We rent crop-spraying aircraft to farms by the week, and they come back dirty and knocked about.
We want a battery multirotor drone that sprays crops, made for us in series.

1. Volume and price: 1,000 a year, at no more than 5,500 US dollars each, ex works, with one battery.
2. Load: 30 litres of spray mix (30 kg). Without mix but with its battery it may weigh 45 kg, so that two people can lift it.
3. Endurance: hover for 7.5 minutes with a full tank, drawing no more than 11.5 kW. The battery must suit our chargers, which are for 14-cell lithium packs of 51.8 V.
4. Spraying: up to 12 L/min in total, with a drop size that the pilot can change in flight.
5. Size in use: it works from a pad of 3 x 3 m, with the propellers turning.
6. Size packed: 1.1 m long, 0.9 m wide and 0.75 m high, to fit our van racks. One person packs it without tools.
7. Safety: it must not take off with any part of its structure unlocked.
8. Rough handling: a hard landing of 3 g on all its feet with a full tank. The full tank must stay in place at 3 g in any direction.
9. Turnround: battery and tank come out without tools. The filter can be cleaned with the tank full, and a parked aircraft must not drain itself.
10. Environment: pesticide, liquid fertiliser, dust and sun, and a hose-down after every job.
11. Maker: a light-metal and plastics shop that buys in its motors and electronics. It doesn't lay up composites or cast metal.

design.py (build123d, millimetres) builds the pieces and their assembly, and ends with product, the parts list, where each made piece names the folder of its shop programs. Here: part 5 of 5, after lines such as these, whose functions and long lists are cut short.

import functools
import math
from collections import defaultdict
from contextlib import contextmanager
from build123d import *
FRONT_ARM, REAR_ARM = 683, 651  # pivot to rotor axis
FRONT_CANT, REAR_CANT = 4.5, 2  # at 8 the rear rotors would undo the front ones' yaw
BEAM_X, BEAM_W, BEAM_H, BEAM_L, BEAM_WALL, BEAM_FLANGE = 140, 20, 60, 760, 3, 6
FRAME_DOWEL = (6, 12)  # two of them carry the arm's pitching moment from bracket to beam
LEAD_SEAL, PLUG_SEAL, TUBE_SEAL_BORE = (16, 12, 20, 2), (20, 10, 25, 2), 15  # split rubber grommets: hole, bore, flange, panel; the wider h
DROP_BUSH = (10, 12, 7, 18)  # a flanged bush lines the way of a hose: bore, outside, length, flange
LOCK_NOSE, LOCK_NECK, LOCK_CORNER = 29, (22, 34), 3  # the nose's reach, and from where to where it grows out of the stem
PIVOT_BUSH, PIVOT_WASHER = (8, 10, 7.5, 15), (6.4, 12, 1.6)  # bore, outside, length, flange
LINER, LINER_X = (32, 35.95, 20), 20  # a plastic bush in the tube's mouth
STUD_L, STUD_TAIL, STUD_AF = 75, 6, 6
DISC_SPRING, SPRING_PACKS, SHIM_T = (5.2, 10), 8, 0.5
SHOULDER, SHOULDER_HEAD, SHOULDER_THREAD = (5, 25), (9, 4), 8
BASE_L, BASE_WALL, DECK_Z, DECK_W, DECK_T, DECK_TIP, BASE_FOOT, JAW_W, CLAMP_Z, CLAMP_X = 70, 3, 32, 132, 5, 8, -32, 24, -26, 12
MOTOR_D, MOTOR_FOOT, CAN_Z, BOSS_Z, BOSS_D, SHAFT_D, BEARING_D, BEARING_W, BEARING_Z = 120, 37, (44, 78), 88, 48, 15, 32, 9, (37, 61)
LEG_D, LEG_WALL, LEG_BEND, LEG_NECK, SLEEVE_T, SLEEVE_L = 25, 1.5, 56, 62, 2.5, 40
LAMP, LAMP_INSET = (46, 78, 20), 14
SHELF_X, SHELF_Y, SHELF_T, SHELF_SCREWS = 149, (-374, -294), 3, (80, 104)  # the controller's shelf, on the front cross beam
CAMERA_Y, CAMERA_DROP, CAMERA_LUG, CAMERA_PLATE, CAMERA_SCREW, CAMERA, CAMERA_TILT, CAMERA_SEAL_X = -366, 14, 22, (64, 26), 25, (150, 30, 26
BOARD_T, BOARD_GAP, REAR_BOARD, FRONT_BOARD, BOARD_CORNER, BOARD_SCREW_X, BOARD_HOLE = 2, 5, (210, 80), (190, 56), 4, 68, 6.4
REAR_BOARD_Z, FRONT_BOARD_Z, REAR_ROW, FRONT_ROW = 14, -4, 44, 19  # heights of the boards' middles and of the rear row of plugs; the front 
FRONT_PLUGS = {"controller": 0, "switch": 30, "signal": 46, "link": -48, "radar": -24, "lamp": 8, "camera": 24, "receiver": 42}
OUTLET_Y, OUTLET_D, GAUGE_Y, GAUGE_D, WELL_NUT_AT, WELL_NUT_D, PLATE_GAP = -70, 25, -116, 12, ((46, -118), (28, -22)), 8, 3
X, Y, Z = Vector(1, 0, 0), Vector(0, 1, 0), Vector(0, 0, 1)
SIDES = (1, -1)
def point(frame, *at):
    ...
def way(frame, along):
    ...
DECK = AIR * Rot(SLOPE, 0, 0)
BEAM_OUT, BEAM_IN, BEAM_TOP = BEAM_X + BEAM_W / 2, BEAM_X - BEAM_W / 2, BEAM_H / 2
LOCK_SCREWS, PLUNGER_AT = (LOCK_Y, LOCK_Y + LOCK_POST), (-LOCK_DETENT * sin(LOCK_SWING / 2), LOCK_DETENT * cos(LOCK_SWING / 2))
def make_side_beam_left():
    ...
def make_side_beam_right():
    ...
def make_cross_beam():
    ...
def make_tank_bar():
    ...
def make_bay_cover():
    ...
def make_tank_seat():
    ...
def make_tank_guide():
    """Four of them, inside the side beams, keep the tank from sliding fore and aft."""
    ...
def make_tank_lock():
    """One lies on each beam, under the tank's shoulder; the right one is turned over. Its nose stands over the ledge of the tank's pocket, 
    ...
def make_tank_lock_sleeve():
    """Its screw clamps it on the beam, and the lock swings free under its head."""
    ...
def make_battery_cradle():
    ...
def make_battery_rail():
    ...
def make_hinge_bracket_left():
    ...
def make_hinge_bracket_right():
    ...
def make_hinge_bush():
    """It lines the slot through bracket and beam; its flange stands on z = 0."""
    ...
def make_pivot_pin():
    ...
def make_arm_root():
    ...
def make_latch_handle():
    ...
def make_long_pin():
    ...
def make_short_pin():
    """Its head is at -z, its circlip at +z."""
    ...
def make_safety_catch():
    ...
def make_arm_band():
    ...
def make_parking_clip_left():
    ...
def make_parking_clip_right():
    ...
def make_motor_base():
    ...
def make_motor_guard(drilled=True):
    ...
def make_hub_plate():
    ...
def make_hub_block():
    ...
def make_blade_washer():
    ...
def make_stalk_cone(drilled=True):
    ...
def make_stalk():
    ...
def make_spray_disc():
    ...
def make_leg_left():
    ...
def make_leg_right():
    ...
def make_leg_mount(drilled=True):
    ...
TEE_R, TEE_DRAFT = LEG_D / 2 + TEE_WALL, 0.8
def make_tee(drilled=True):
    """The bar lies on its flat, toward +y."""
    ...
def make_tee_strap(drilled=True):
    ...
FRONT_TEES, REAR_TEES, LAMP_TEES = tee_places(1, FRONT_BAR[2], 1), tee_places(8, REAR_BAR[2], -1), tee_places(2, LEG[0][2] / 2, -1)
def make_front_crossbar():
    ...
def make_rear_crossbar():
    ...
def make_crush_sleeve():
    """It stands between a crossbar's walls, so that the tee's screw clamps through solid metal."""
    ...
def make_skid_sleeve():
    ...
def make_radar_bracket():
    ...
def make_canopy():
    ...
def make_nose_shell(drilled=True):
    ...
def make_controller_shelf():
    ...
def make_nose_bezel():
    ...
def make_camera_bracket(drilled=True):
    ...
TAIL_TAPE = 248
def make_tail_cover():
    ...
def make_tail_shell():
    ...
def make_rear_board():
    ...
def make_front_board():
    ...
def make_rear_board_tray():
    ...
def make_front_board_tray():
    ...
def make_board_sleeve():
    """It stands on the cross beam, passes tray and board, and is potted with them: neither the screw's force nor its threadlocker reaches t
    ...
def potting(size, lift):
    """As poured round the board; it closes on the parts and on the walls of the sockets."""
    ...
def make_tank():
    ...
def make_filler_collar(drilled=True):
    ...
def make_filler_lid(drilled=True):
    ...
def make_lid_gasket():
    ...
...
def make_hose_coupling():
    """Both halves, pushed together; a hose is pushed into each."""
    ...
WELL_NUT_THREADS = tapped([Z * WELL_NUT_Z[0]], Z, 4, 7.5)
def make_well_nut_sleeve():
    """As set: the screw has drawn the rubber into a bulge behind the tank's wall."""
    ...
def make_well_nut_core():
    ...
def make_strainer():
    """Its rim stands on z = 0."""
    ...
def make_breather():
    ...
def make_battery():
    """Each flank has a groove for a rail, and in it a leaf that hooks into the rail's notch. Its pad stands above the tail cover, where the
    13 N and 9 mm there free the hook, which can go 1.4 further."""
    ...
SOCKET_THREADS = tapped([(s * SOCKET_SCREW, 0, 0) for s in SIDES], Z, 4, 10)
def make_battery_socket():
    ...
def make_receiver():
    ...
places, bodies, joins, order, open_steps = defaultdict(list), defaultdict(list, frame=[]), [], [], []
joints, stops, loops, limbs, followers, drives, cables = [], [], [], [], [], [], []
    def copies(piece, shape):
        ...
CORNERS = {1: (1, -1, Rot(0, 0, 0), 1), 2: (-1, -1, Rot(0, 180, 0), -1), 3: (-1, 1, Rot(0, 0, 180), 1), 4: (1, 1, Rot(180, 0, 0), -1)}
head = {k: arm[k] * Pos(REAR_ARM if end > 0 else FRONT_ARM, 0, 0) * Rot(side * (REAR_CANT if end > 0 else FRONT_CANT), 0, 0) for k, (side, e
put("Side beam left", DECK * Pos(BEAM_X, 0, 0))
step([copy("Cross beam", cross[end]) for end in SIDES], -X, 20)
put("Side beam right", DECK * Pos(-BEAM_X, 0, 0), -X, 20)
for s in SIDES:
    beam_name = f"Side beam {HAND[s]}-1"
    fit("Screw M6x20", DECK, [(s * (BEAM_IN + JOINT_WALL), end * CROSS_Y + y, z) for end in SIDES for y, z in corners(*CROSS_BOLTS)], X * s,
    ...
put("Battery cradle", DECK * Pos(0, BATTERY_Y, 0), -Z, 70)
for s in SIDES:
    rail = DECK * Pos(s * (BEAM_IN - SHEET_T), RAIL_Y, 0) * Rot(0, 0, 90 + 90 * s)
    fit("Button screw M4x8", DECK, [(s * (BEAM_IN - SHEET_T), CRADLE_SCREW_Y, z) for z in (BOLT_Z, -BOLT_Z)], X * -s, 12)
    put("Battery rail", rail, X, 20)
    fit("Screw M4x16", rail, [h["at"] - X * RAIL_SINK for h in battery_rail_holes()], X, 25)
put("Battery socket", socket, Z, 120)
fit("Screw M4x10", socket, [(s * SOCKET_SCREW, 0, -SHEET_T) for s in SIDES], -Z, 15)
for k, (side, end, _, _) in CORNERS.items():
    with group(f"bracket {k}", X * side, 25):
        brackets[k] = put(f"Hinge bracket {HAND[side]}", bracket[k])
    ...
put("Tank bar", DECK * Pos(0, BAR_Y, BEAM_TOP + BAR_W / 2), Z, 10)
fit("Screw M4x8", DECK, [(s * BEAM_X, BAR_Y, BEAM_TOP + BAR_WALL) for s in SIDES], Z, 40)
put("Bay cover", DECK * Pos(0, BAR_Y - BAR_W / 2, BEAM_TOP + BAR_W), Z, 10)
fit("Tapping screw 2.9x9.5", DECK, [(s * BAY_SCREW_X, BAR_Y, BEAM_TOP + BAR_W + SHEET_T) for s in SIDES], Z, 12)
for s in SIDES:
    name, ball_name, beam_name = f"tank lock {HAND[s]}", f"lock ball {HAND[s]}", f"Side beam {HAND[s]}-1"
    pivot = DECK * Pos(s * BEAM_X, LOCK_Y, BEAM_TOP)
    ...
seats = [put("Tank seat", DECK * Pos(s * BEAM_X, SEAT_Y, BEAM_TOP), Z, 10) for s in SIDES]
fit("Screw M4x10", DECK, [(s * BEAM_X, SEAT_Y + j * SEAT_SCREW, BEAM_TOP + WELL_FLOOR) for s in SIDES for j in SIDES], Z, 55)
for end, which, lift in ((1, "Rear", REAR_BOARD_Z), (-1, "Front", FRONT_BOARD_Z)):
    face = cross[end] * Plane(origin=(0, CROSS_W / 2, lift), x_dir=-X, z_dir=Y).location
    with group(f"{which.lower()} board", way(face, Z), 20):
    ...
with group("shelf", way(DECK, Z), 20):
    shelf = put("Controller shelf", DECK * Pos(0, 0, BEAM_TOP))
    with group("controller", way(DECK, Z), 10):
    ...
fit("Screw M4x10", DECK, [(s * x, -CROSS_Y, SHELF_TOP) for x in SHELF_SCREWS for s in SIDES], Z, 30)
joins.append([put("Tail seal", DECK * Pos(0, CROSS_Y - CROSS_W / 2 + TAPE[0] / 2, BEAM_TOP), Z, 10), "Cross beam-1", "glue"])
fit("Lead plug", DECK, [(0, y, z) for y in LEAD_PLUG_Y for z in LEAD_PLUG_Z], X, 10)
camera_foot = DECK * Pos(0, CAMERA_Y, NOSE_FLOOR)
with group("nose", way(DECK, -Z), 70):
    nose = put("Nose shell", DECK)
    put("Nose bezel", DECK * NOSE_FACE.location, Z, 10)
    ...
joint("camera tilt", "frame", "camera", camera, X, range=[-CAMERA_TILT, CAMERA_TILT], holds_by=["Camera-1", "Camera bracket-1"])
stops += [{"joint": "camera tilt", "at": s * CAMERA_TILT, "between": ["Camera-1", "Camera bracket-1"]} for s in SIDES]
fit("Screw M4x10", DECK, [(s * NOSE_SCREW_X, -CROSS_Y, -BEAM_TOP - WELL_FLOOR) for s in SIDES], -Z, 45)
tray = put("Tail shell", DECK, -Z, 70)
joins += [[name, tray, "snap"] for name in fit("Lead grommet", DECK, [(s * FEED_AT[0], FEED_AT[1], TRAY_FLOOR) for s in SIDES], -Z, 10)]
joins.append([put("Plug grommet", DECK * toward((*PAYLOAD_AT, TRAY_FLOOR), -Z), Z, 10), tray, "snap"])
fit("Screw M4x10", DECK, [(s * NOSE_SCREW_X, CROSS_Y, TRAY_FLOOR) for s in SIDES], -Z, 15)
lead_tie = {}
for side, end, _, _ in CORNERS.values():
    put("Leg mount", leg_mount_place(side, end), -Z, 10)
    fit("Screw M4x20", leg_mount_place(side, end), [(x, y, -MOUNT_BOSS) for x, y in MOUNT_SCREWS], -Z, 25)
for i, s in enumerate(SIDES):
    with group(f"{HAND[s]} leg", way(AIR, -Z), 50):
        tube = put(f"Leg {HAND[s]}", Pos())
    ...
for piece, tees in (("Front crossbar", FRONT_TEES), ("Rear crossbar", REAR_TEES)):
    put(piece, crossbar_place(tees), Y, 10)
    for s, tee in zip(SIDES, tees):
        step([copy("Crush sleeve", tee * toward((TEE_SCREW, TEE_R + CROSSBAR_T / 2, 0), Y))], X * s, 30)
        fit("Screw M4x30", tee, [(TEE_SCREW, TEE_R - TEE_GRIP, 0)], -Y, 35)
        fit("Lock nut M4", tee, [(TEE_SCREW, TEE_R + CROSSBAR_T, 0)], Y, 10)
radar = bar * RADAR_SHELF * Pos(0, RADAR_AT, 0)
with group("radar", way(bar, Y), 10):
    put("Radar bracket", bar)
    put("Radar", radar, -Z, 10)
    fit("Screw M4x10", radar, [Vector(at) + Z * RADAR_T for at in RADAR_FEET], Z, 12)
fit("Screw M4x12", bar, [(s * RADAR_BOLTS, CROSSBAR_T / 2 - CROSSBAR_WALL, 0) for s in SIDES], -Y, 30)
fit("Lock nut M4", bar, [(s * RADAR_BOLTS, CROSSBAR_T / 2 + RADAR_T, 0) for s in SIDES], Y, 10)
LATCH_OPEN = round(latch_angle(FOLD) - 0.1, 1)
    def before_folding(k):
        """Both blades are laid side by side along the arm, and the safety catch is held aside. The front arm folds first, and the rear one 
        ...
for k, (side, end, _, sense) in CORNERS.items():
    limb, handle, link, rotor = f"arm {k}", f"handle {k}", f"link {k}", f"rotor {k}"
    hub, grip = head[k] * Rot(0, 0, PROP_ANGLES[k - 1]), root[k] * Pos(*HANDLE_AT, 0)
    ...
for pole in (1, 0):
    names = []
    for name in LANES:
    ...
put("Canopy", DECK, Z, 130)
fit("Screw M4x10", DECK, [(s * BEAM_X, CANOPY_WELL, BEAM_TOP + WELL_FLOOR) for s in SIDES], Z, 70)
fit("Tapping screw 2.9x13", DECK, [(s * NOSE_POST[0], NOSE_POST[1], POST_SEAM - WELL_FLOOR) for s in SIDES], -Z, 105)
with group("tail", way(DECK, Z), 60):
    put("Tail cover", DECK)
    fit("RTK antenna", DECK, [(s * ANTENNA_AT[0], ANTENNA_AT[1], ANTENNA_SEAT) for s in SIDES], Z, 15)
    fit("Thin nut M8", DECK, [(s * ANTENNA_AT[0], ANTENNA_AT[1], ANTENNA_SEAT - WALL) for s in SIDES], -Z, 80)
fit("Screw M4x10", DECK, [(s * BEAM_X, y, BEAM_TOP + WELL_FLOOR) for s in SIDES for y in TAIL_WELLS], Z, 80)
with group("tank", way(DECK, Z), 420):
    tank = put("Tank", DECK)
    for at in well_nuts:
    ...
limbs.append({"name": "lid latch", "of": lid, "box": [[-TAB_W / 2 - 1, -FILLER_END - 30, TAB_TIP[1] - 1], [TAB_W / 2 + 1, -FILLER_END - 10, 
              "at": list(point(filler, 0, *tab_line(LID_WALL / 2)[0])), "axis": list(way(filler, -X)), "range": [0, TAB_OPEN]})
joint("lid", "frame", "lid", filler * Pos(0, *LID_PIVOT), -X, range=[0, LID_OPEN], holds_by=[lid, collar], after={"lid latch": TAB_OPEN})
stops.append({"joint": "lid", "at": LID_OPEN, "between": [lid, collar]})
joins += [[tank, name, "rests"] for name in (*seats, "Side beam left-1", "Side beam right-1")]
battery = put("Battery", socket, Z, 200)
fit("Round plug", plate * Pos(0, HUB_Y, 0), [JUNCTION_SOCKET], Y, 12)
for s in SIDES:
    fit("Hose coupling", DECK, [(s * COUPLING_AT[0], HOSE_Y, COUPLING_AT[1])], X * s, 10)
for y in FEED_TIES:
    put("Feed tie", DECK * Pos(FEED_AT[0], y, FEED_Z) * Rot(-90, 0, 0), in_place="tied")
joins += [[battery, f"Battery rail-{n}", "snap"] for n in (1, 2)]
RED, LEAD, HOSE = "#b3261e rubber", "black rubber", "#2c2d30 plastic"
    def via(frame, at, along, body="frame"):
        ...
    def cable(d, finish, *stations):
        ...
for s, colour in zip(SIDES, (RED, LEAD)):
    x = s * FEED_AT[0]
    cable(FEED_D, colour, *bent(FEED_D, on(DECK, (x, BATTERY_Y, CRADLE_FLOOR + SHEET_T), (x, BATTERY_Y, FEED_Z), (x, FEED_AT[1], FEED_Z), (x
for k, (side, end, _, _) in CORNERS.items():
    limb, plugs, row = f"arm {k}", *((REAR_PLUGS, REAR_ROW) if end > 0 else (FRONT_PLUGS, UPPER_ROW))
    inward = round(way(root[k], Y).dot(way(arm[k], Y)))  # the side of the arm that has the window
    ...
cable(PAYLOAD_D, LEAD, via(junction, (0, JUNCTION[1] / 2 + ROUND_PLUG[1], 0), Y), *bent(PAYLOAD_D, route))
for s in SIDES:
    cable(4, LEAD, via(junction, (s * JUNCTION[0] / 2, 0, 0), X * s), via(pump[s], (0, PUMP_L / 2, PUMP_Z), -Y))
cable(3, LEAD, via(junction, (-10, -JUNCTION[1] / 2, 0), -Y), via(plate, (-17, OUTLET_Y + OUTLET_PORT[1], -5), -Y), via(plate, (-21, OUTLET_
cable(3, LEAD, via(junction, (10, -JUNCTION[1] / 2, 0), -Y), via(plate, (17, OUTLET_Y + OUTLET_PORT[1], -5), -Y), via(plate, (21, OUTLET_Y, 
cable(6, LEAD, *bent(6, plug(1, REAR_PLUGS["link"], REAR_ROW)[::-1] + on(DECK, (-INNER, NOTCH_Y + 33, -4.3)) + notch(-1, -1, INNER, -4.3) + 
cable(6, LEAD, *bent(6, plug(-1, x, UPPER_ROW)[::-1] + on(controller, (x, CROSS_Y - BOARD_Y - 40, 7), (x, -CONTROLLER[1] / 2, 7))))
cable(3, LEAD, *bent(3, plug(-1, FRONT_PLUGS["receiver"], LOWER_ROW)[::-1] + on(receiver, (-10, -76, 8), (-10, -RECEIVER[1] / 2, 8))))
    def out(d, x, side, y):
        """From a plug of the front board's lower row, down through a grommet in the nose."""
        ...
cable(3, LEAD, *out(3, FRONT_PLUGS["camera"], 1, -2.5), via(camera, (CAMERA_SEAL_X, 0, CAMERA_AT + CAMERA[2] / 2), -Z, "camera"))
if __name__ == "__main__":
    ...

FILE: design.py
    cable(4, LEAD, *out(4, FRONT_PLUGS["radar"], -1, -2), via(camera_foot, (-44, 12, -17), Y), via(camera_foot, (-36, 36, -38), -Z), via(radar, (0, 0, 30), -Z), via(radar, (0, 0, 0), -Z))
    for i, s in enumerate(SIDES):
        tee_up, lamp_up = (math.copysign(1, way(tees[i], Z).Z) for tees in (FRONT_TEES, LAMP_TEES))
        cable(LAMP_LEAD_D, LEAD, *out(LAMP_LEAD_D, s * FRONT_PLUGS["lamp"], s, 2.5), via(camera_foot, (s * 100, 26, -16), X * s), via(FRONT_TEES[i], (17, -9, 0), Z * -tee_up),
              via(lead_tie[s], (beside(LEG_D, LAMP_LEAD_D), 0, 0), Z * -tee_up), via(LAMP_TEES[i], (16, -8, 40 * lamp_up), Z * -lamp_up), via(LAMP_TEES[i], (18, TEE_R, 22 * lamp_up), Y))

    assembly = Compound(children=[
        *copies("Side beam left", make_side_beam_left()),  # Side beam left
        *copies("Side beam right", make_side_beam_right()),  # Side beam right
        *copies("Cross beam", make_cross_beam()),  # Cross beam
        *copies("Tank bar", make_tank_bar()),  # Tank bar
        *copies("Bay cover", make_bay_cover()),  # Bay cover
        *copies("Tank seat", make_tank_seat()),  # Tank seat
        *copies("Tank guide", make_tank_guide()),  # Tank guide
        *copies("Tank lock", make_tank_lock()),  # Tank lock
        *copies("Tank lock sleeve", make_tank_lock_sleeve()),  # Tank lock sleeve
        *copies("Battery cradle", make_battery_cradle()),  # Battery cradle
        *copies("Battery rail", make_battery_rail()),  # Battery rail
        *copies("Hinge bracket left", make_hinge_bracket_left()),  # Hinge bracket left
        *copies("Hinge bracket right", make_hinge_bracket_right()),  # Hinge bracket right
        *copies("Hinge bush", make_hinge_bush()),  # Hinge bush
        *copies("Pivot pin", make_pivot_pin()),  # Pivot pin
        *copies("Arm root", make_arm_root()),  # Arm root
        *copies("Latch handle", make_latch_handle()),  # Latch handle
        *copies("Long pin", make_long_pin()),  # Long pin
        *copies("Short pin", make_short_pin()),  # Short pin
        *copies("Safety catch", make_safety_catch()),  # Safety catch
        *copies("Arm band", make_arm_band()),  # Arm band
        *copies("Parking clip left", make_parking_clip_left()),  # Parking clip left
        *copies("Parking clip right", make_parking_clip_right()),  # Parking clip right
        *copies("Motor base", make_motor_base()),  # Motor base
        *copies("Motor guard", make_motor_guard()),  # Motor guard
        *copies("Hub plate", make_hub_plate()),  # Hub plate
        *copies("Hub block", make_hub_block()),  # Hub block
        *copies("Blade washer", make_blade_washer()),  # Blade washer
        *copies("Stalk cone", make_stalk_cone()),  # Stalk cone
        *copies("Stalk", make_stalk()),  # Stalk
        *copies("Spray disc", make_spray_disc()),  # Spray disc
        *copies("Leg left", make_leg_left()),  # Leg left
        *copies("Leg right", make_leg_right()),  # Leg right
        *copies("Leg mount", make_leg_mount()),  # Leg mount
        *copies("Tee", make_tee()),  # Tee
        *copies("Tee strap", make_tee_strap()),  # Tee strap
        *copies("Front crossbar", make_front_crossbar()),  # Front crossbar
        *copies("Rear crossbar", make_rear_crossbar()),  # Rear crossbar
        *copies("Crush sleeve", make_crush_sleeve()),  # Crush sleeve
        *copies("Skid sleeve", make_skid_sleeve()),  # Skid sleeve
        *copies("Radar bracket", make_radar_bracket()),  # Radar bracket
        *copies("Canopy", make_canopy()),  # Canopy
        *copies("Nose shell", make_nose_shell()),  # Nose shell
        *copies("Nose bezel", make_nose_bezel()),  # Nose bezel
        *copies("Controller shelf", make_controller_shelf()),  # Controller shelf
        *copies("Camera bracket", make_camera_bracket()),  # Camera bracket
        *copies("Tail cover", make_tail_cover()),  # Tail cover
        *copies("Tail shell", make_tail_shell()),  # Tail shell
        *copies("Rear board", make_rear_board()),  # Rear board
        *copies("Front board", make_front_board()),  # Front board
        *copies("Rear board tray", make_rear_board_tray()),  # Rear board tray
        *copies("Front board tray", make_front_board_tray()),  # Front board tray
        *copies("Board sleeve", make_board_sleeve()),  # Board sleeve
        *copies("Tank", make_tank()),  # Tank
        *copies("Filler collar", make_filler_collar()),  # Filler collar
        *copies("Filler lid", make_filler_lid()),  # Filler lid
        *copies("Lid gasket", make_lid_gasket()),  # Lid gasket
        *copies("Pump plate", make_pump_plate()),  # Pump plate
        *copies("Blade bolt", make_blade_bolt()),  # Blade bolt
        *copies("Handle pin", make_handle_pin()),  # Handle pin
        *copies("Motor stator", make_motor_stator()),  # Motor stator
        *copies("Motor rotor", make_motor_rotor()),  # Motor rotor
        *copies("Speed controller", make_speed_controller()),  # Speed controller
        *copies("Navigation light", make_navigation_light()),  # Navigation light
        *copies("Strap", make_strap()),  # Strap
        *copies("Lead tie", lead_tie_round(LEG_D, LAMP_LEAD_D)),  # Lead tie
        *copies("Feed tie", lead_tie_round(FEED_D, PAYLOAD_D)),  # Feed tie
        *copies("Whip antenna", make_whip_antenna()),  # Whip antenna
        *copies("Atomizer motor", make_atomizer_motor()),  # Atomizer motor
        *copies("Atomizer spindle", make_atomizer_spindle()),  # Atomizer spindle
        *copies("Radar", make_radar()),  # Radar
        *copies("RTK antenna", make_rtk_antenna()),  # RTK antenna
        *copies("Camera", make_camera()),  # Camera
        *copies("Flight controller", make_flight_controller()),  # Flight controller
        *copies("Junction box", make_junction_box()),  # Junction box
        *copies("Flowmeter", make_flowmeter()),  # Flowmeter
        *copies("Shut-off valve", make_shut_off_valve()),  # Shut-off valve
        *copies("Pump", make_pump()),  # Pump
        *copies("Pump impeller", make_pump_impeller()),  # Pump impeller
        *copies("Filter head", make_filter_head()),  # Filter head
        *copies("Filter bowl", make_filter_bowl()),  # Filter bowl
        *copies("Filter screen", make_filter_screen()),  # Filter screen
        *copies("Drain cap", make_drain_cap()),  # Drain cap
        *copies("Hose coupling", make_hose_coupling()),  # Hose coupling
        *copies("Well nut sleeve", make_well_nut_sleeve()),  # Well nut sleeve
        *copies("Well nut core", make_well_nut_core()),  # Well nut core
        *copies("Strainer", make_strainer()),  # Strainer
        *copies("Breather", make_breather()),  # Breather
        *copies("Battery", make_battery()),  # Battery
        *copies("Battery socket", make_battery_socket()),  # Battery socket
        *copies("Receiver", make_receiver()),  # Receiver
        *copies("Front arm tube", arm_tube(FRONT_ARM, FRONT_CANT, False)),  # Front arm tube
        *copies("Rear arm tube", arm_tube(REAR_ARM, REAR_CANT, True)),  # Rear arm tube
        *copies("Blade ccw", blade(1)),  # Blade ccw
        *copies("Blade cw", blade(-1)),  # Blade cw
        *copies("Motor bearing outer ring", ring(20.6, BEARING_D, BEARING_W)),  # Motor bearing outer ring
        *copies("Motor bearing inner ring", ring(SHAFT_D, 20.4, BEARING_W)),  # Motor bearing inner ring
        *copies("Latch stud", hexagon_spacer(STUD_L, 4, STUD_AF, STUD_TAIL)),  # Latch stud
        *copies("Rear potting", potting(REAR_BOARD, REAR_BOARD_Z)),  # Rear potting
        *copies("Front potting", potting(FRONT_BOARD, FRONT_BOARD_Z)),  # Front potting
        *copies("Magnet", pin(3, 2, 0.15)),  # Magnet
        *copies("Arm switch", make_arm_switch()),  # Arm switch
        *copies("Edge trim", make_edge_trim()),  # Edge trim
        *copies("Lamp", make_lamp(-LAMP_INSET)),  # Lamp
        *copies("Lamp lens", make_lamp_lens(-LAMP_INSET)),  # Lamp lens
        *copies("Lead grommet", grommet(*LEAD_SEAL)),  # Lead grommet
        *copies("Plug grommet", grommet(*PLUG_SEAL)),  # Plug grommet
        *copies("Hose bush", flanged_bush(*DROP_BUSH)),  # Hose bush
        *copies("Pivot bush", flanged_bush(*PIVOT_BUSH)),  # Pivot bush
        *copies("Tube liner", ring(*LINER)),  # Tube liner
        *copies("Tube grommet", make_tube_grommet()),  # Tube grommet
        *copies("Latch spring", make_latch_spring()),  # Latch spring
        *copies("Latch shim", ring(SHOULDER[0], DISC_SPRING[1], SHIM_T)),  # Latch shim
        *copies("Latch screw", make_latch_screw()),  # Latch screw
        *copies("Ball plunger", make_ball_plunger()),  # Ball plunger
        *copies("Plunger ball", make_plunger_ball()),  # Plunger ball
        *copies("Circlip", make_circlip()),  # Circlip
        *copies("Damper", make_damper()),  # Damper
        *copies("Canopy seal", foam_tape(2 * SHELF_X)),  # Canopy seal
        *copies("Tail seal", foam_tape(TAIL_TAPE)),  # Tail seal
        *copies("Lead plug", make_lead_plug()),  # Lead plug
        *copies("Motor plug", make_motor_plug()),  # Motor plug
        *copies("Round plug", make_round_plug()),  # Round plug
        *copies("Level gauge", tank_fitting(GAUGE_D, 300, 30, 18, 16)),  # Level gauge
        *copies("Outlet seal", tank_seal(OUTLET_D)),  # Outlet seal
        *copies("Gauge seal", tank_seal(GAUGE_D)),  # Gauge seal
        *copies("Bolt M6x8", make_screw("ISO4017", 6, 8)),  # Bolt M6x8
        *copies("Button screw M3x10", make_screw("ISO7380", 3, 10)),  # Button screw M3x10
        *copies("Button screw M3x6", make_screw("ISO7380", 3, 6)),  # Button screw M3x6
        *copies("Button screw M3x8", make_screw("ISO7380", 3, 8)),  # Button screw M3x8
        *copies("Button screw M4x10", make_screw("ISO7380", 4, 10)),  # Button screw M4x10
        *copies("Button screw M4x30", make_screw("ISO7380", 4, 30)),  # Button screw M4x30
        *copies("Button screw M4x8", make_screw("ISO7380", 4, 8)),  # Button screw M4x8
        *copies("Countersunk screw M3x16", make_screw("ISO10642", 3, 16)),  # Countersunk screw M3x16
        *copies("Countersunk screw M4x10", make_screw("ISO10642", 4, 10)),  # Countersunk screw M4x10
        *copies("Countersunk screw M4x20", make_screw("ISO10642", 4, 20)),  # Countersunk screw M4x20
        *copies("Dowel 6x12", pin(*FRAME_DOWEL, 0.6)),  # Dowel 6x12
        *copies("Lock nut M3", make_nut("ISO10511", 3)),  # Lock nut M3
        *copies("Lock nut M4", make_nut("ISO10511", 4)),  # Lock nut M4
        *copies("Lock nut M6", make_nut("ISO10511", 6)),  # Lock nut M6
        *copies("Nut M3", make_nut("ISO4032", 3)),  # Nut M3
        *copies("Screw M3x16", make_screw("ISO4762", 3, 16)),  # Screw M3x16
        *copies("Screw M3x20", make_screw("ISO4762", 3, 20)),  # Screw M3x20
        *copies("Screw M3x35", make_screw("ISO4762", 3, 35)),  # Screw M3x35
        *copies("Screw M3x8", make_screw("ISO4762", 3, 8)),  # Screw M3x8
        *copies("Screw M4x10", make_screw("ISO4762", 4, 10)),  # Screw M4x10
        *copies("Screw M4x12", make_screw("ISO4762", 4, 12)),  # Screw M4x12
        *copies("Screw M4x16", make_screw("ISO4762", 4, 16)),  # Screw M4x16
        *copies("Screw M4x20", make_screw("ISO4762", 4, 20)),  # Screw M4x20
        *copies("Screw M4x30", make_screw("ISO4762", 4, 30)),  # Screw M4x30
        *copies("Screw M4x35", make_screw("ISO4762", 4, 35)),  # Screw M4x35
        *copies("Screw M4x40", make_screw("ISO4762", 4, 40)),  # Screw M4x40
        *copies("Screw M4x55", make_screw("ISO4762", 4, 55)),  # Screw M4x55
        *copies("Screw M4x8", make_screw("ISO4762", 4, 8)),  # Screw M4x8
        *copies("Screw M6x16", make_screw("ISO4762", 6, 16)),  # Screw M6x16
        *copies("Screw M6x20", make_screw("ISO4762", 6, 20)),  # Screw M6x20
        *copies("Tapping screw 2.9x13", make_screw("TAPPING", 2.9, 13)),  # Tapping screw 2.9x13
        *copies("Tapping screw 2.9x9.5", make_screw("TAPPING", 2.9, 9.5)),  # Tapping screw 2.9x9.5
        *copies("Thin nut M8", make_nut("ISO4035", 8)),  # Thin nut M8
        *copies("Washer M6", ring(*PIVOT_WASHER)),  # Washer M6
    ])

    BLACK, ANODISED, STEEL, ORANGE, GREY = "#26272a plastic", "#232427 anodised", "stainless steel", "#f47a2e plastic", "#7c7f83 plastic"
    MOTOR, ATOMIZER = "brushless outrunner motor 11115, 95 KV, 52 V 2600 W, with two sealed bearings", "centrifugal atomizer motor 52 V 500 W, liquid-cooled, with driver, M12 socket and feed pipe"
    PUMP, LAMP_UNIT = "brushless pump motor 52 V 30 W with driver and impeller head, 8 L/min", "LED floodlight 12 to 80 V 10 W with an M4 stud"
    ESC = "brushless speed controller 14S, 80 A steady and 150 A peak, potted, with navigation light"
    PLUNGER_UNIT = "ball plunger M4 x 9, slot, stainless, heavy spring, 12 to 18 N"
    WELL_NUT = "closed-end rubber well nut M4 for an 8 mm hole, flange 14 x 3"

    def made(material, finish):
        return {"material": material, "finish": finish}

    def bought(name, finish, material, grams, **more):
        return {"bought": name, "finish": finish, "material": material, "grams": grams, **more}

    pieces = {
        **{name: made("aluminium 6061-T6", ANODISED) for name in ("Side beam left", "Side beam right", "Cross beam", "Hinge bracket left", "Hinge bracket right", "Arm root", "Motor base", "Front crossbar", "Rear crossbar", "Stalk", "Tank lock")},
        **{name: made("aluminium 5052-H32", ANODISED) for name in ("Battery cradle", "Radar bracket", "Pump plate", "Controller shelf")},
        **{name: made("aluminium 6061-T6", "#1b1c1e paint") for name in ("Leg left", "Leg right")},
        **{name: made("alloy steel 42CrMo4", "nickel steel") for name in ("Pivot pin", "Long pin", "Short pin")},
        **{name: made("PA6-GF30", BLACK) for name in ("Tank seat", "Parking clip left", "Parking clip right", "Stalk cone", "Leg mount", "Tee", "Tee strap", "Camera bracket")},
        **{name: made("acetal (POM)", BLACK) for name in ("Blade washer", "Battery rail", "Tank guide", "Spray disc")},
        **{name: made("rubber EPDM", "#3c3d40 rubber") for name in ("Arm band", "Skid sleeve")},
        **{name: made("FR4", "green") for name in ("Front board", "Rear board")},
        **{name: made("ABS V0", BLACK) for name in ("Front board tray", "Rear board tray")},
        "Tank bar": made("aluminium 6061-T6", "#5a5c60 anodised"),
        "Bay cover": made("aluminium 5052-H32", "#7c7f83 anodised"),
        "Hub plate": made("aluminium 6061-T6", "#55575a anodised"),
        **{name: made("aluminium 6061-T6", "aluminium") for name in ("Hub block", "Crush sleeve", "Board sleeve")},
        "Latch handle": made("stainless steel 304", "#232427 paint"),
        "Tank lock sleeve": made("stainless steel 304", STEEL),
        "Motor guard": made("PA6", "#3a3b3e plastic"),
        "Canopy": made("ASA", ORANGE),
        "Tail cover": made("ASA", ORANGE),
        "Nose shell": made("ASA", GREY),
        "Tail shell": made("ASA", "#4a4c4f plastic"),
        "Nose bezel": made("ASA", "#3a3b3e plastic"),
        "Tank": made("HDPE", "#d4d4d6 plastic"),
        "Filler collar": made("HDPE", BLACK),
        "Filler lid": made("PP", BLACK),
        "Lid gasket": made("foam", "black rubber"),  # closed-cell EPDM
        **{name: made("PA6", BLACK) for name in ("Hinge bush", "Safety catch")},
    }
    for name, piece in pieces.items():
        piece["folder"] = name.lower().replace(" ", "_")
    pieces |= {
        "Bolt M6x8": {"bought": "ISO4017 M6x8", "finish": STEEL, "material": "stainless steel"},
        "Button screw M3x10": {"bought": "ISO7380 M3x10", "finish": STEEL, "material": "stainless steel"},
        "Button screw M3x6": {"bought": "ISO7380 M3x6", "finish": STEEL, "material": "stainless steel"},
        "Button screw M3x8": {"bought": "ISO7380 M3x8", "finish": STEEL, "material": "stainless steel"},
        "Button screw M4x10": {"bought": "ISO7380 M4x10", "finish": STEEL, "material": "stainless steel"},
        "Button screw M4x30": {"bought": "ISO7380 M4x30", "finish": STEEL, "material": "stainless steel"},
        "Button screw M4x8": {"bought": "ISO7380 M4x8", "finish": STEEL, "material": "stainless steel"},
        "Countersunk screw M3x16": {"bought": "ISO10642 M3x16", "finish": STEEL, "material": "stainless steel"},
        "Countersunk screw M4x10": {"bought": "ISO10642 M4x10", "finish": STEEL, "material": "stainless steel"},
        "Countersunk screw M4x20": {"bought": "ISO10642 M4x20", "finish": STEEL, "material": "stainless steel"},
        "Dowel 6x12": {"bought": "ISO2338 6x12", "finish": STEEL, "material": "stainless steel"},
        "Lock nut M3": {"bought": "ISO10511 M3", "finish": STEEL, "material": "stainless steel"},
        "Lock nut M4": {"bought": "ISO10511 M4", "finish": STEEL, "material": "stainless steel"},
        "Lock nut M6": {"bought": "ISO10511 M6", "finish": STEEL, "material": "stainless steel"},
        "Nut M3": {"bought": "ISO4032 M3", "finish": STEEL, "material": "stainless steel"},
        "Screw M3x16": {"bought": "ISO4762 M3x16", "finish": STEEL, "material": "stainless steel"},
        "Screw M3x20": {"bought": "ISO4762 M3x20", "finish": STEEL, "material": "stainless steel"},
        "Screw M3x35": {"bought": "ISO4762 M3x35", "finish": STEEL, "material": "stainless steel"},
        "Screw M3x8": {"bought": "ISO4762 M3x8", "finish": STEEL, "material": "stainless steel"},
        "Screw M4x10": {"bought": "ISO4762 M4x10", "finish": STEEL, "material": "stainless steel"},
        "Screw M4x12": {"bought": "ISO4762 M4x12", "finish": STEEL, "material": "stainless steel"},
        "Screw M4x16": {"bought": "ISO4762 M4x16", "finish": STEEL, "material": "stainless steel"},
        "Screw M4x20": {"bought": "ISO4762 M4x20", "finish": STEEL, "material": "stainless steel"},
        "Screw M4x30": {"bought": "ISO4762 M4x30", "finish": STEEL, "material": "stainless steel"},
        "Screw M4x35": {"bought": "ISO4762 M4x35", "finish": STEEL, "material": "stainless steel"},
        "Screw M4x40": {"bought": "ISO4762 M4x40", "finish": STEEL, "material": "stainless steel"},
        "Screw M4x55": {"bought": "ISO4762 M4x55", "finish": STEEL, "material": "stainless steel"},
        "Screw M4x8": {"bought": "ISO4762 M4x8", "finish": STEEL, "material": "stainless steel"},
        "Screw M6x16": {"bought": "ISO4762 M6x16", "finish": STEEL, "material": "stainless steel A4-80"},
        "Screw M6x20": {"bought": "ISO4762 M6x20", "finish": STEEL, "material": "stainless steel A4-80"},
        "Tapping screw 2.9x13": {"bought": "TAPPING 2.9x13", "finish": STEEL, "material": "stainless steel"},
        "Tapping screw 2.9x9.5": {"bought": "TAPPING 2.9x9.5", "finish": STEEL, "material": "stainless steel"},
        "Thin nut M8": {"bought": "ISO4035 M8", "finish": STEEL, "material": "stainless steel"},
        "Washer M6": {"bought": "ISO7089 M6", "finish": STEEL, "material": "stainless steel"},
        "Handle pin": bought("grooved pin 5 x 10, half-length grooves, ISO 8741", STEEL, "stainless steel", 1.5),
        "Magnet": {"bought": "MAGNET 3x2"},
        "Blade bolt": bought("propeller bolt, shoulder 8 x 19.8, M6, as sold with the blades", STEEL, "stainless steel", 13, threads=BLADE_BOLT_THREADS),
        "Latch stud": bought("male-female hexagon standoff M4 x 75 + 6, 6 across flats, A2-70", STEEL, "stainless steel", 18, threads=spacer_threads(STUD_L, 4, STUD_TAIL)),
        "Rear potting": bought("two-part polyurethane potting resin, UL 94 V-0, 125 ml", "#5c5e62 rubber", "polyurethane", 150),
        "Front potting": bought("two-part polyurethane potting resin, UL 94 V-0, 80 ml", "#5c5e62 rubber", "polyurethane", 96),
        "Latch spring": bought("stack of 32 disc springs DIN 2093 A 10 x 5.2 x 0.5, eight packs of four, free height 18, greased", STEEL, "stainless spring steel 301", 7.2),
        "Latch shim": bought("shim ring 5 x 10 x 0.5, stainless, DIN 988", STEEL, "stainless steel", 0.23),
        "Latch screw": bought("shoulder screw 5 x 25, M4, hardened stainless", STEEL, "stainless steel 420", 6.3, threads=LATCH_SCREW_THREADS),
        "Ball plunger": bought(PLUNGER_UNIT, STEEL, "stainless steel", 0.67, threads=PLUNGER_THREADS),
        "Plunger ball": bought(PLUNGER_UNIT, STEEL, "stainless steel 420", 0.064),
        "Circlip": bought("shaft circlip DIN 471 8 x 0.8, groove 7.6 x 0.9, stainless", STEEL, "stainless spring steel 301", 0.24, flexible=True),
        "Edge trim": bought("self-adhesive rubber edge trim for a 3 mm panel, cut 24 long", "black rubber", "rubber EPDM", 0.5),
        "Tube grommet": bought("split rubber grommet for a 20 mm hole, 20 x 15, 2 mm panel", "black rubber", "rubber EPDM", 1.6, flexible=True),
        "Lead grommet": bought("split rubber grommet for a 16 mm hole, 16 x 12, 2 mm panel", "black rubber", "rubber EPDM", 1.4, flexible=True),
        "Plug grommet": bought("split rubber grommet for a 20 mm hole, 20 x 10, 2 mm panel", "black rubber", "rubber EPDM", 2.2, flexible=True),
        "Hose bush": bought("flanged plain bush 10 x 12 x 7, flange 18, plastic", BLACK, "PA6", 0.6),
        "Pivot bush": bought("flanged composite bush 8 x 10 x 7.5, flange 15, bronze and PTFE", "bronze", "phosphor bronze", 2.3),
        "Tube liner": bought("plain bush 32 x 36 x 20, plastic", BLACK, "PA6", 5),
        "Damper": bought("hollow silicone damping ball 15 x 14, 30 Shore, 0.34 N/mm, with an M3 nut and an M3 stud moulded in", "black rubber", "silicone", 1.6, threads=DAMPER_THREADS),
        "Canopy seal": bought("self-adhesive closed-cell foam tape 6 x 3, cut 298 long", "black rubber", "foam", 0.8),
        "Tail seal": bought("self-adhesive closed-cell foam tape 6 x 3, cut 248 long", "black rubber", "foam", 0.7),
        "Lead plug": bought("sealed single-pole plug and socket 150 A, for an 8 mm2 lead", BLACK, "PA6", 16),
        "Motor plug": bought("sealed single-pole right-angle plug 150 A, keyed and latching, with a removable snap-in crimp contact for an 8 mm2 lead", BLACK, "PA6", 10),
        "Front arm tube": bought("carbon fibre tube 40 x 36 x 732, ground to h7, slotted and drilled", "#1b1c1e plastic", "carbon fibre", 270),
        "Rear arm tube": bought("carbon fibre tube 40 x 36 x 700, ground to h7, slotted and drilled", "#1b1c1e plastic", "carbon fibre", 260),
        "Motor stator": bought(MOTOR, "#4a4c4f paint", "aluminium", 720, threads=STATOR_THREADS),
        "Motor rotor": bought(MOTOR, "#6d6f72 paint", "steel", 420, threads=ROTOR_THREADS),
        "Motor bearing outer ring": bought(MOTOR, "steel", "steel", 20),
        "Motor bearing inner ring": bought(MOTOR, "steel", "steel", 10),
        "Speed controller": bought(ESC, "#8f9194 paint", "aluminium", 330),
        "Navigation light": bought(ESC, "#c8d2cb plastic", "PC", 4),
        "Strap": bought("cable tie 4.8 x 300", BLACK, "nylon", 2),
        "Lead tie": bought("cable tie 2.5 x 160", BLACK, "nylon", 0.5),
        "Feed tie": bought("cable tie 2.5 x 100", BLACK, "nylon", 0.3),
        "Blade ccw": bought("folding propeller blade 46 x 12, anticlockwise, carbon-filled nylon", "#4b4c4f plastic", "carbon-filled nylon", 175),
        "Blade cw": bought("folding propeller blade 46 x 12, clockwise, carbon-filled nylon", "#4b4c4f plastic", "carbon-filled nylon", 175),
        "Atomizer motor": bought(ATOMIZER, "#303134 paint", "aluminium", 330, threads=ATOMIZER_THREADS),
        "Atomizer spindle": bought(ATOMIZER, STEEL, "stainless steel", 110, threads=SPINDLE_THREADS),
        "Pump": bought(PUMP, BLACK, "PP", 330, threads=PUMP_THREADS),
        "Pump impeller": bought(PUMP, BLACK, "PP", 50),
        "Flowmeter": bought("ultrasonic flowmeter, two channels, 12 to 60 V, CAN, ports G1/4", BLACK, "PP", 210, threads=METER_THREADS),
        "Shut-off valve": bought("in-line solenoid valve 52 V 3 W, shut without current, G1/4 to 8 mm push-in, bore 6", BLACK, "PP", 55, threads=VALVE_THREADS),
        "Junction box": bought("sealed junction box with an M12 payload socket, two valve outputs and a 5 V output", BLACK, "PA6", 90, threads=JUNCTION_THREADS),
        "Round plug": bought("sealed M12 power plug, field-wireable, L-coded, 4 poles, 63 V 16 A", BLACK, "PA6", 18, threads=ROUND_PLUG_THREADS),
        "Filter head": bought("suction filter head for a tank floor, with a 36 mm hexagon, self-closing valve and two 12 mm push-in ports, M30 x 1.5", BLACK, "PP", 45, threads=OUTLET_THREADS),
        "Filter bowl": bought("screw-off filter bowl M30 x 1.5 with its EPDM ring and a drain M16 x 1.5", BLACK, "PP", 22, threads=BOWL_THREADS),
        "Filter screen": bought("filter screen 20 x 48, 50 mesh stainless", GREY, "PP", 5),
        "Drain cap": bought("drain cap M16 x 1.5 with its EPDM seal", BLACK, "PP", 4, threads=DRAIN_CAP_THREADS),
        "Hose coupling": bought("quick coupling for 8 mm hose, both halves self-sealing, EPDM seals", BLACK, "PP", 14),
        "Level gauge": bought("liquid level probe 300 mm, 5 V", STEEL, "stainless steel", 70),
        "Outlet seal": bought("top-hat tank seal for a 30 mm hole and a 25 mm fitting", "black rubber", "rubber EPDM", 3),
        "Gauge seal": bought("top-hat tank seal for a 17 mm hole and a 12 mm fitting", "black rubber", "rubber EPDM", 1.5),
        "Well nut sleeve": bought(WELL_NUT, "black rubber", "rubber EPDM", 1.2),
        "Well nut core": bought(WELL_NUT, "brass", "brass", 1.3, threads=WELL_NUT_THREADS),
        "Strainer": bought("filler strainer basket, 30 mesh", GREY, "PP", 25),
        "Breather": bought("snap-in umbrella breather valve for a 12 mm hole, lets in 20 L/min", BLACK, "TPE", 1),
        "Battery": bought("lithium polymer battery pack 14S 51.8 V 30 Ah in a hard case, with protection board, thermistor, power button and two thumb latches", "#303134 plastic", "PC", 10200),
        "Battery socket": bought("blade connector socket, 300 A steady and 600 A for 10 s", "#c9962e plastic", "PA6", 140, threads=SOCKET_THREADS),
        "Flight controller": bought("agricultural flight controller with RTK receiver, sealed to IP67, 12 to 80 V, 5 W", "#77797c paint", "aluminium", 190, threads=CONTROLLER_THREADS),
        "Receiver": bought("radio and video receiver, sealed to IP67, 12 V 2 W", BLACK, "ABS", 40),
        "Camera": bought("FPV camera with two lamps, 12 V 4 W", "#55575a plastic", "ABS", 120),
        "Radar": bought("terrain and obstacle radar 12 V 6 W, CAN", "#303134 plastic", "PC", 380, threads=RADAR_THREADS),
        "Lamp": bought(LAMP_UNIT, "#303134 paint", "aluminium", 90, threads=LAMP_THREADS),
        "Lamp lens": bought(LAMP_UNIT, "#c8c9cb plastic", "PC", 7),
        "RTK antenna": bought("helical RTK antenna with an M8 stud", "#303134 plastic", "ABS", 30, threads=ANTENNA_THREADS),
        "Whip antenna": bought("whip antenna 2.4 GHz", BLACK, "TPE", 10),
        "Arm switch": bought("sealed Hall switch, 5 mm barrel with a flat and a 3.5 mm neck, sensing through the flat at its tip, 5 V", STEEL, "stainless steel", 4),
    }

    RUN, PEAK_THRUST, parked = 4 * 360, 330, before_folding(3) | before_folding(4)
    LOCK_LOAD, LOCK_BEARS = 570, (BEAM_X - LOCK_NOSE + 4, LOCK_SCREWS[1], BEAM_TOP)  # on each nose, when the full tank is thrown upward with 3 g

    product = {
        "name": "Crop-spraying quadcopter, 30 litres",
        "yearly": 1000,
        "pieces": pieces,
        "bodies": bodies,
        "joins": joins,
        "joints": joints,
        "stops": stops,
        "loops": loops,
        "limbs": limbs,
        "followers": followers,
        "drives": drives,
        "tools": [{"on": "Tank-1", "at": list(point(DECK, 0, -10, -10)), "payload_kg": 30}],
        "balances": True,
        "cables": cables,
        "order": order,
        "show": [
            {"move": {**{f"rotor {k}": RUN + parked[f"rotor {k}"] for k in CORNERS}, **{name: 2 * RUN for name in ("atomizer 3", "atomizer 4", "pump left", "pump right")}, "camera tilt": CAMERA_TILT}, "seconds": 3.5, "steady": True},
            {"move": {name: angle for name, angle in parked.items() if name.startswith(("blade", "catch"))}, "seconds": 0.6},
            {"move": {"latch 1": LATCH_OPEN, "latch 2": LATCH_OPEN}, "seconds": 1},
            {"move": {"latch 3": LATCH_OPEN, "latch 4": LATCH_OPEN}, "seconds": 1},
        ],
        "carries": [{"on": ["Tank-1"], "newtons": 300}],
        "spec": {"grams": 40000, "volts": 51.8, "watts": 11500, "run_hours": 0.125,
                 "loads": [{"on": f"Motor stator-{k}", "newtons": PEAK_THRUST, "way": list(way(head[k], Z)), "at": list(point(head[k], 0, 0, DECK_Z))} for k in CORNERS]
                 + [{"on": f"Tank lock-{n}", "newtons": LOCK_LOAD, "way": list(way(DECK, Z)), "at": list(point(DECK, s * LOCK_BEARS[0], *LOCK_BEARS[1:]))} for n, s in enumerate(SIDES, 1)]},
    }
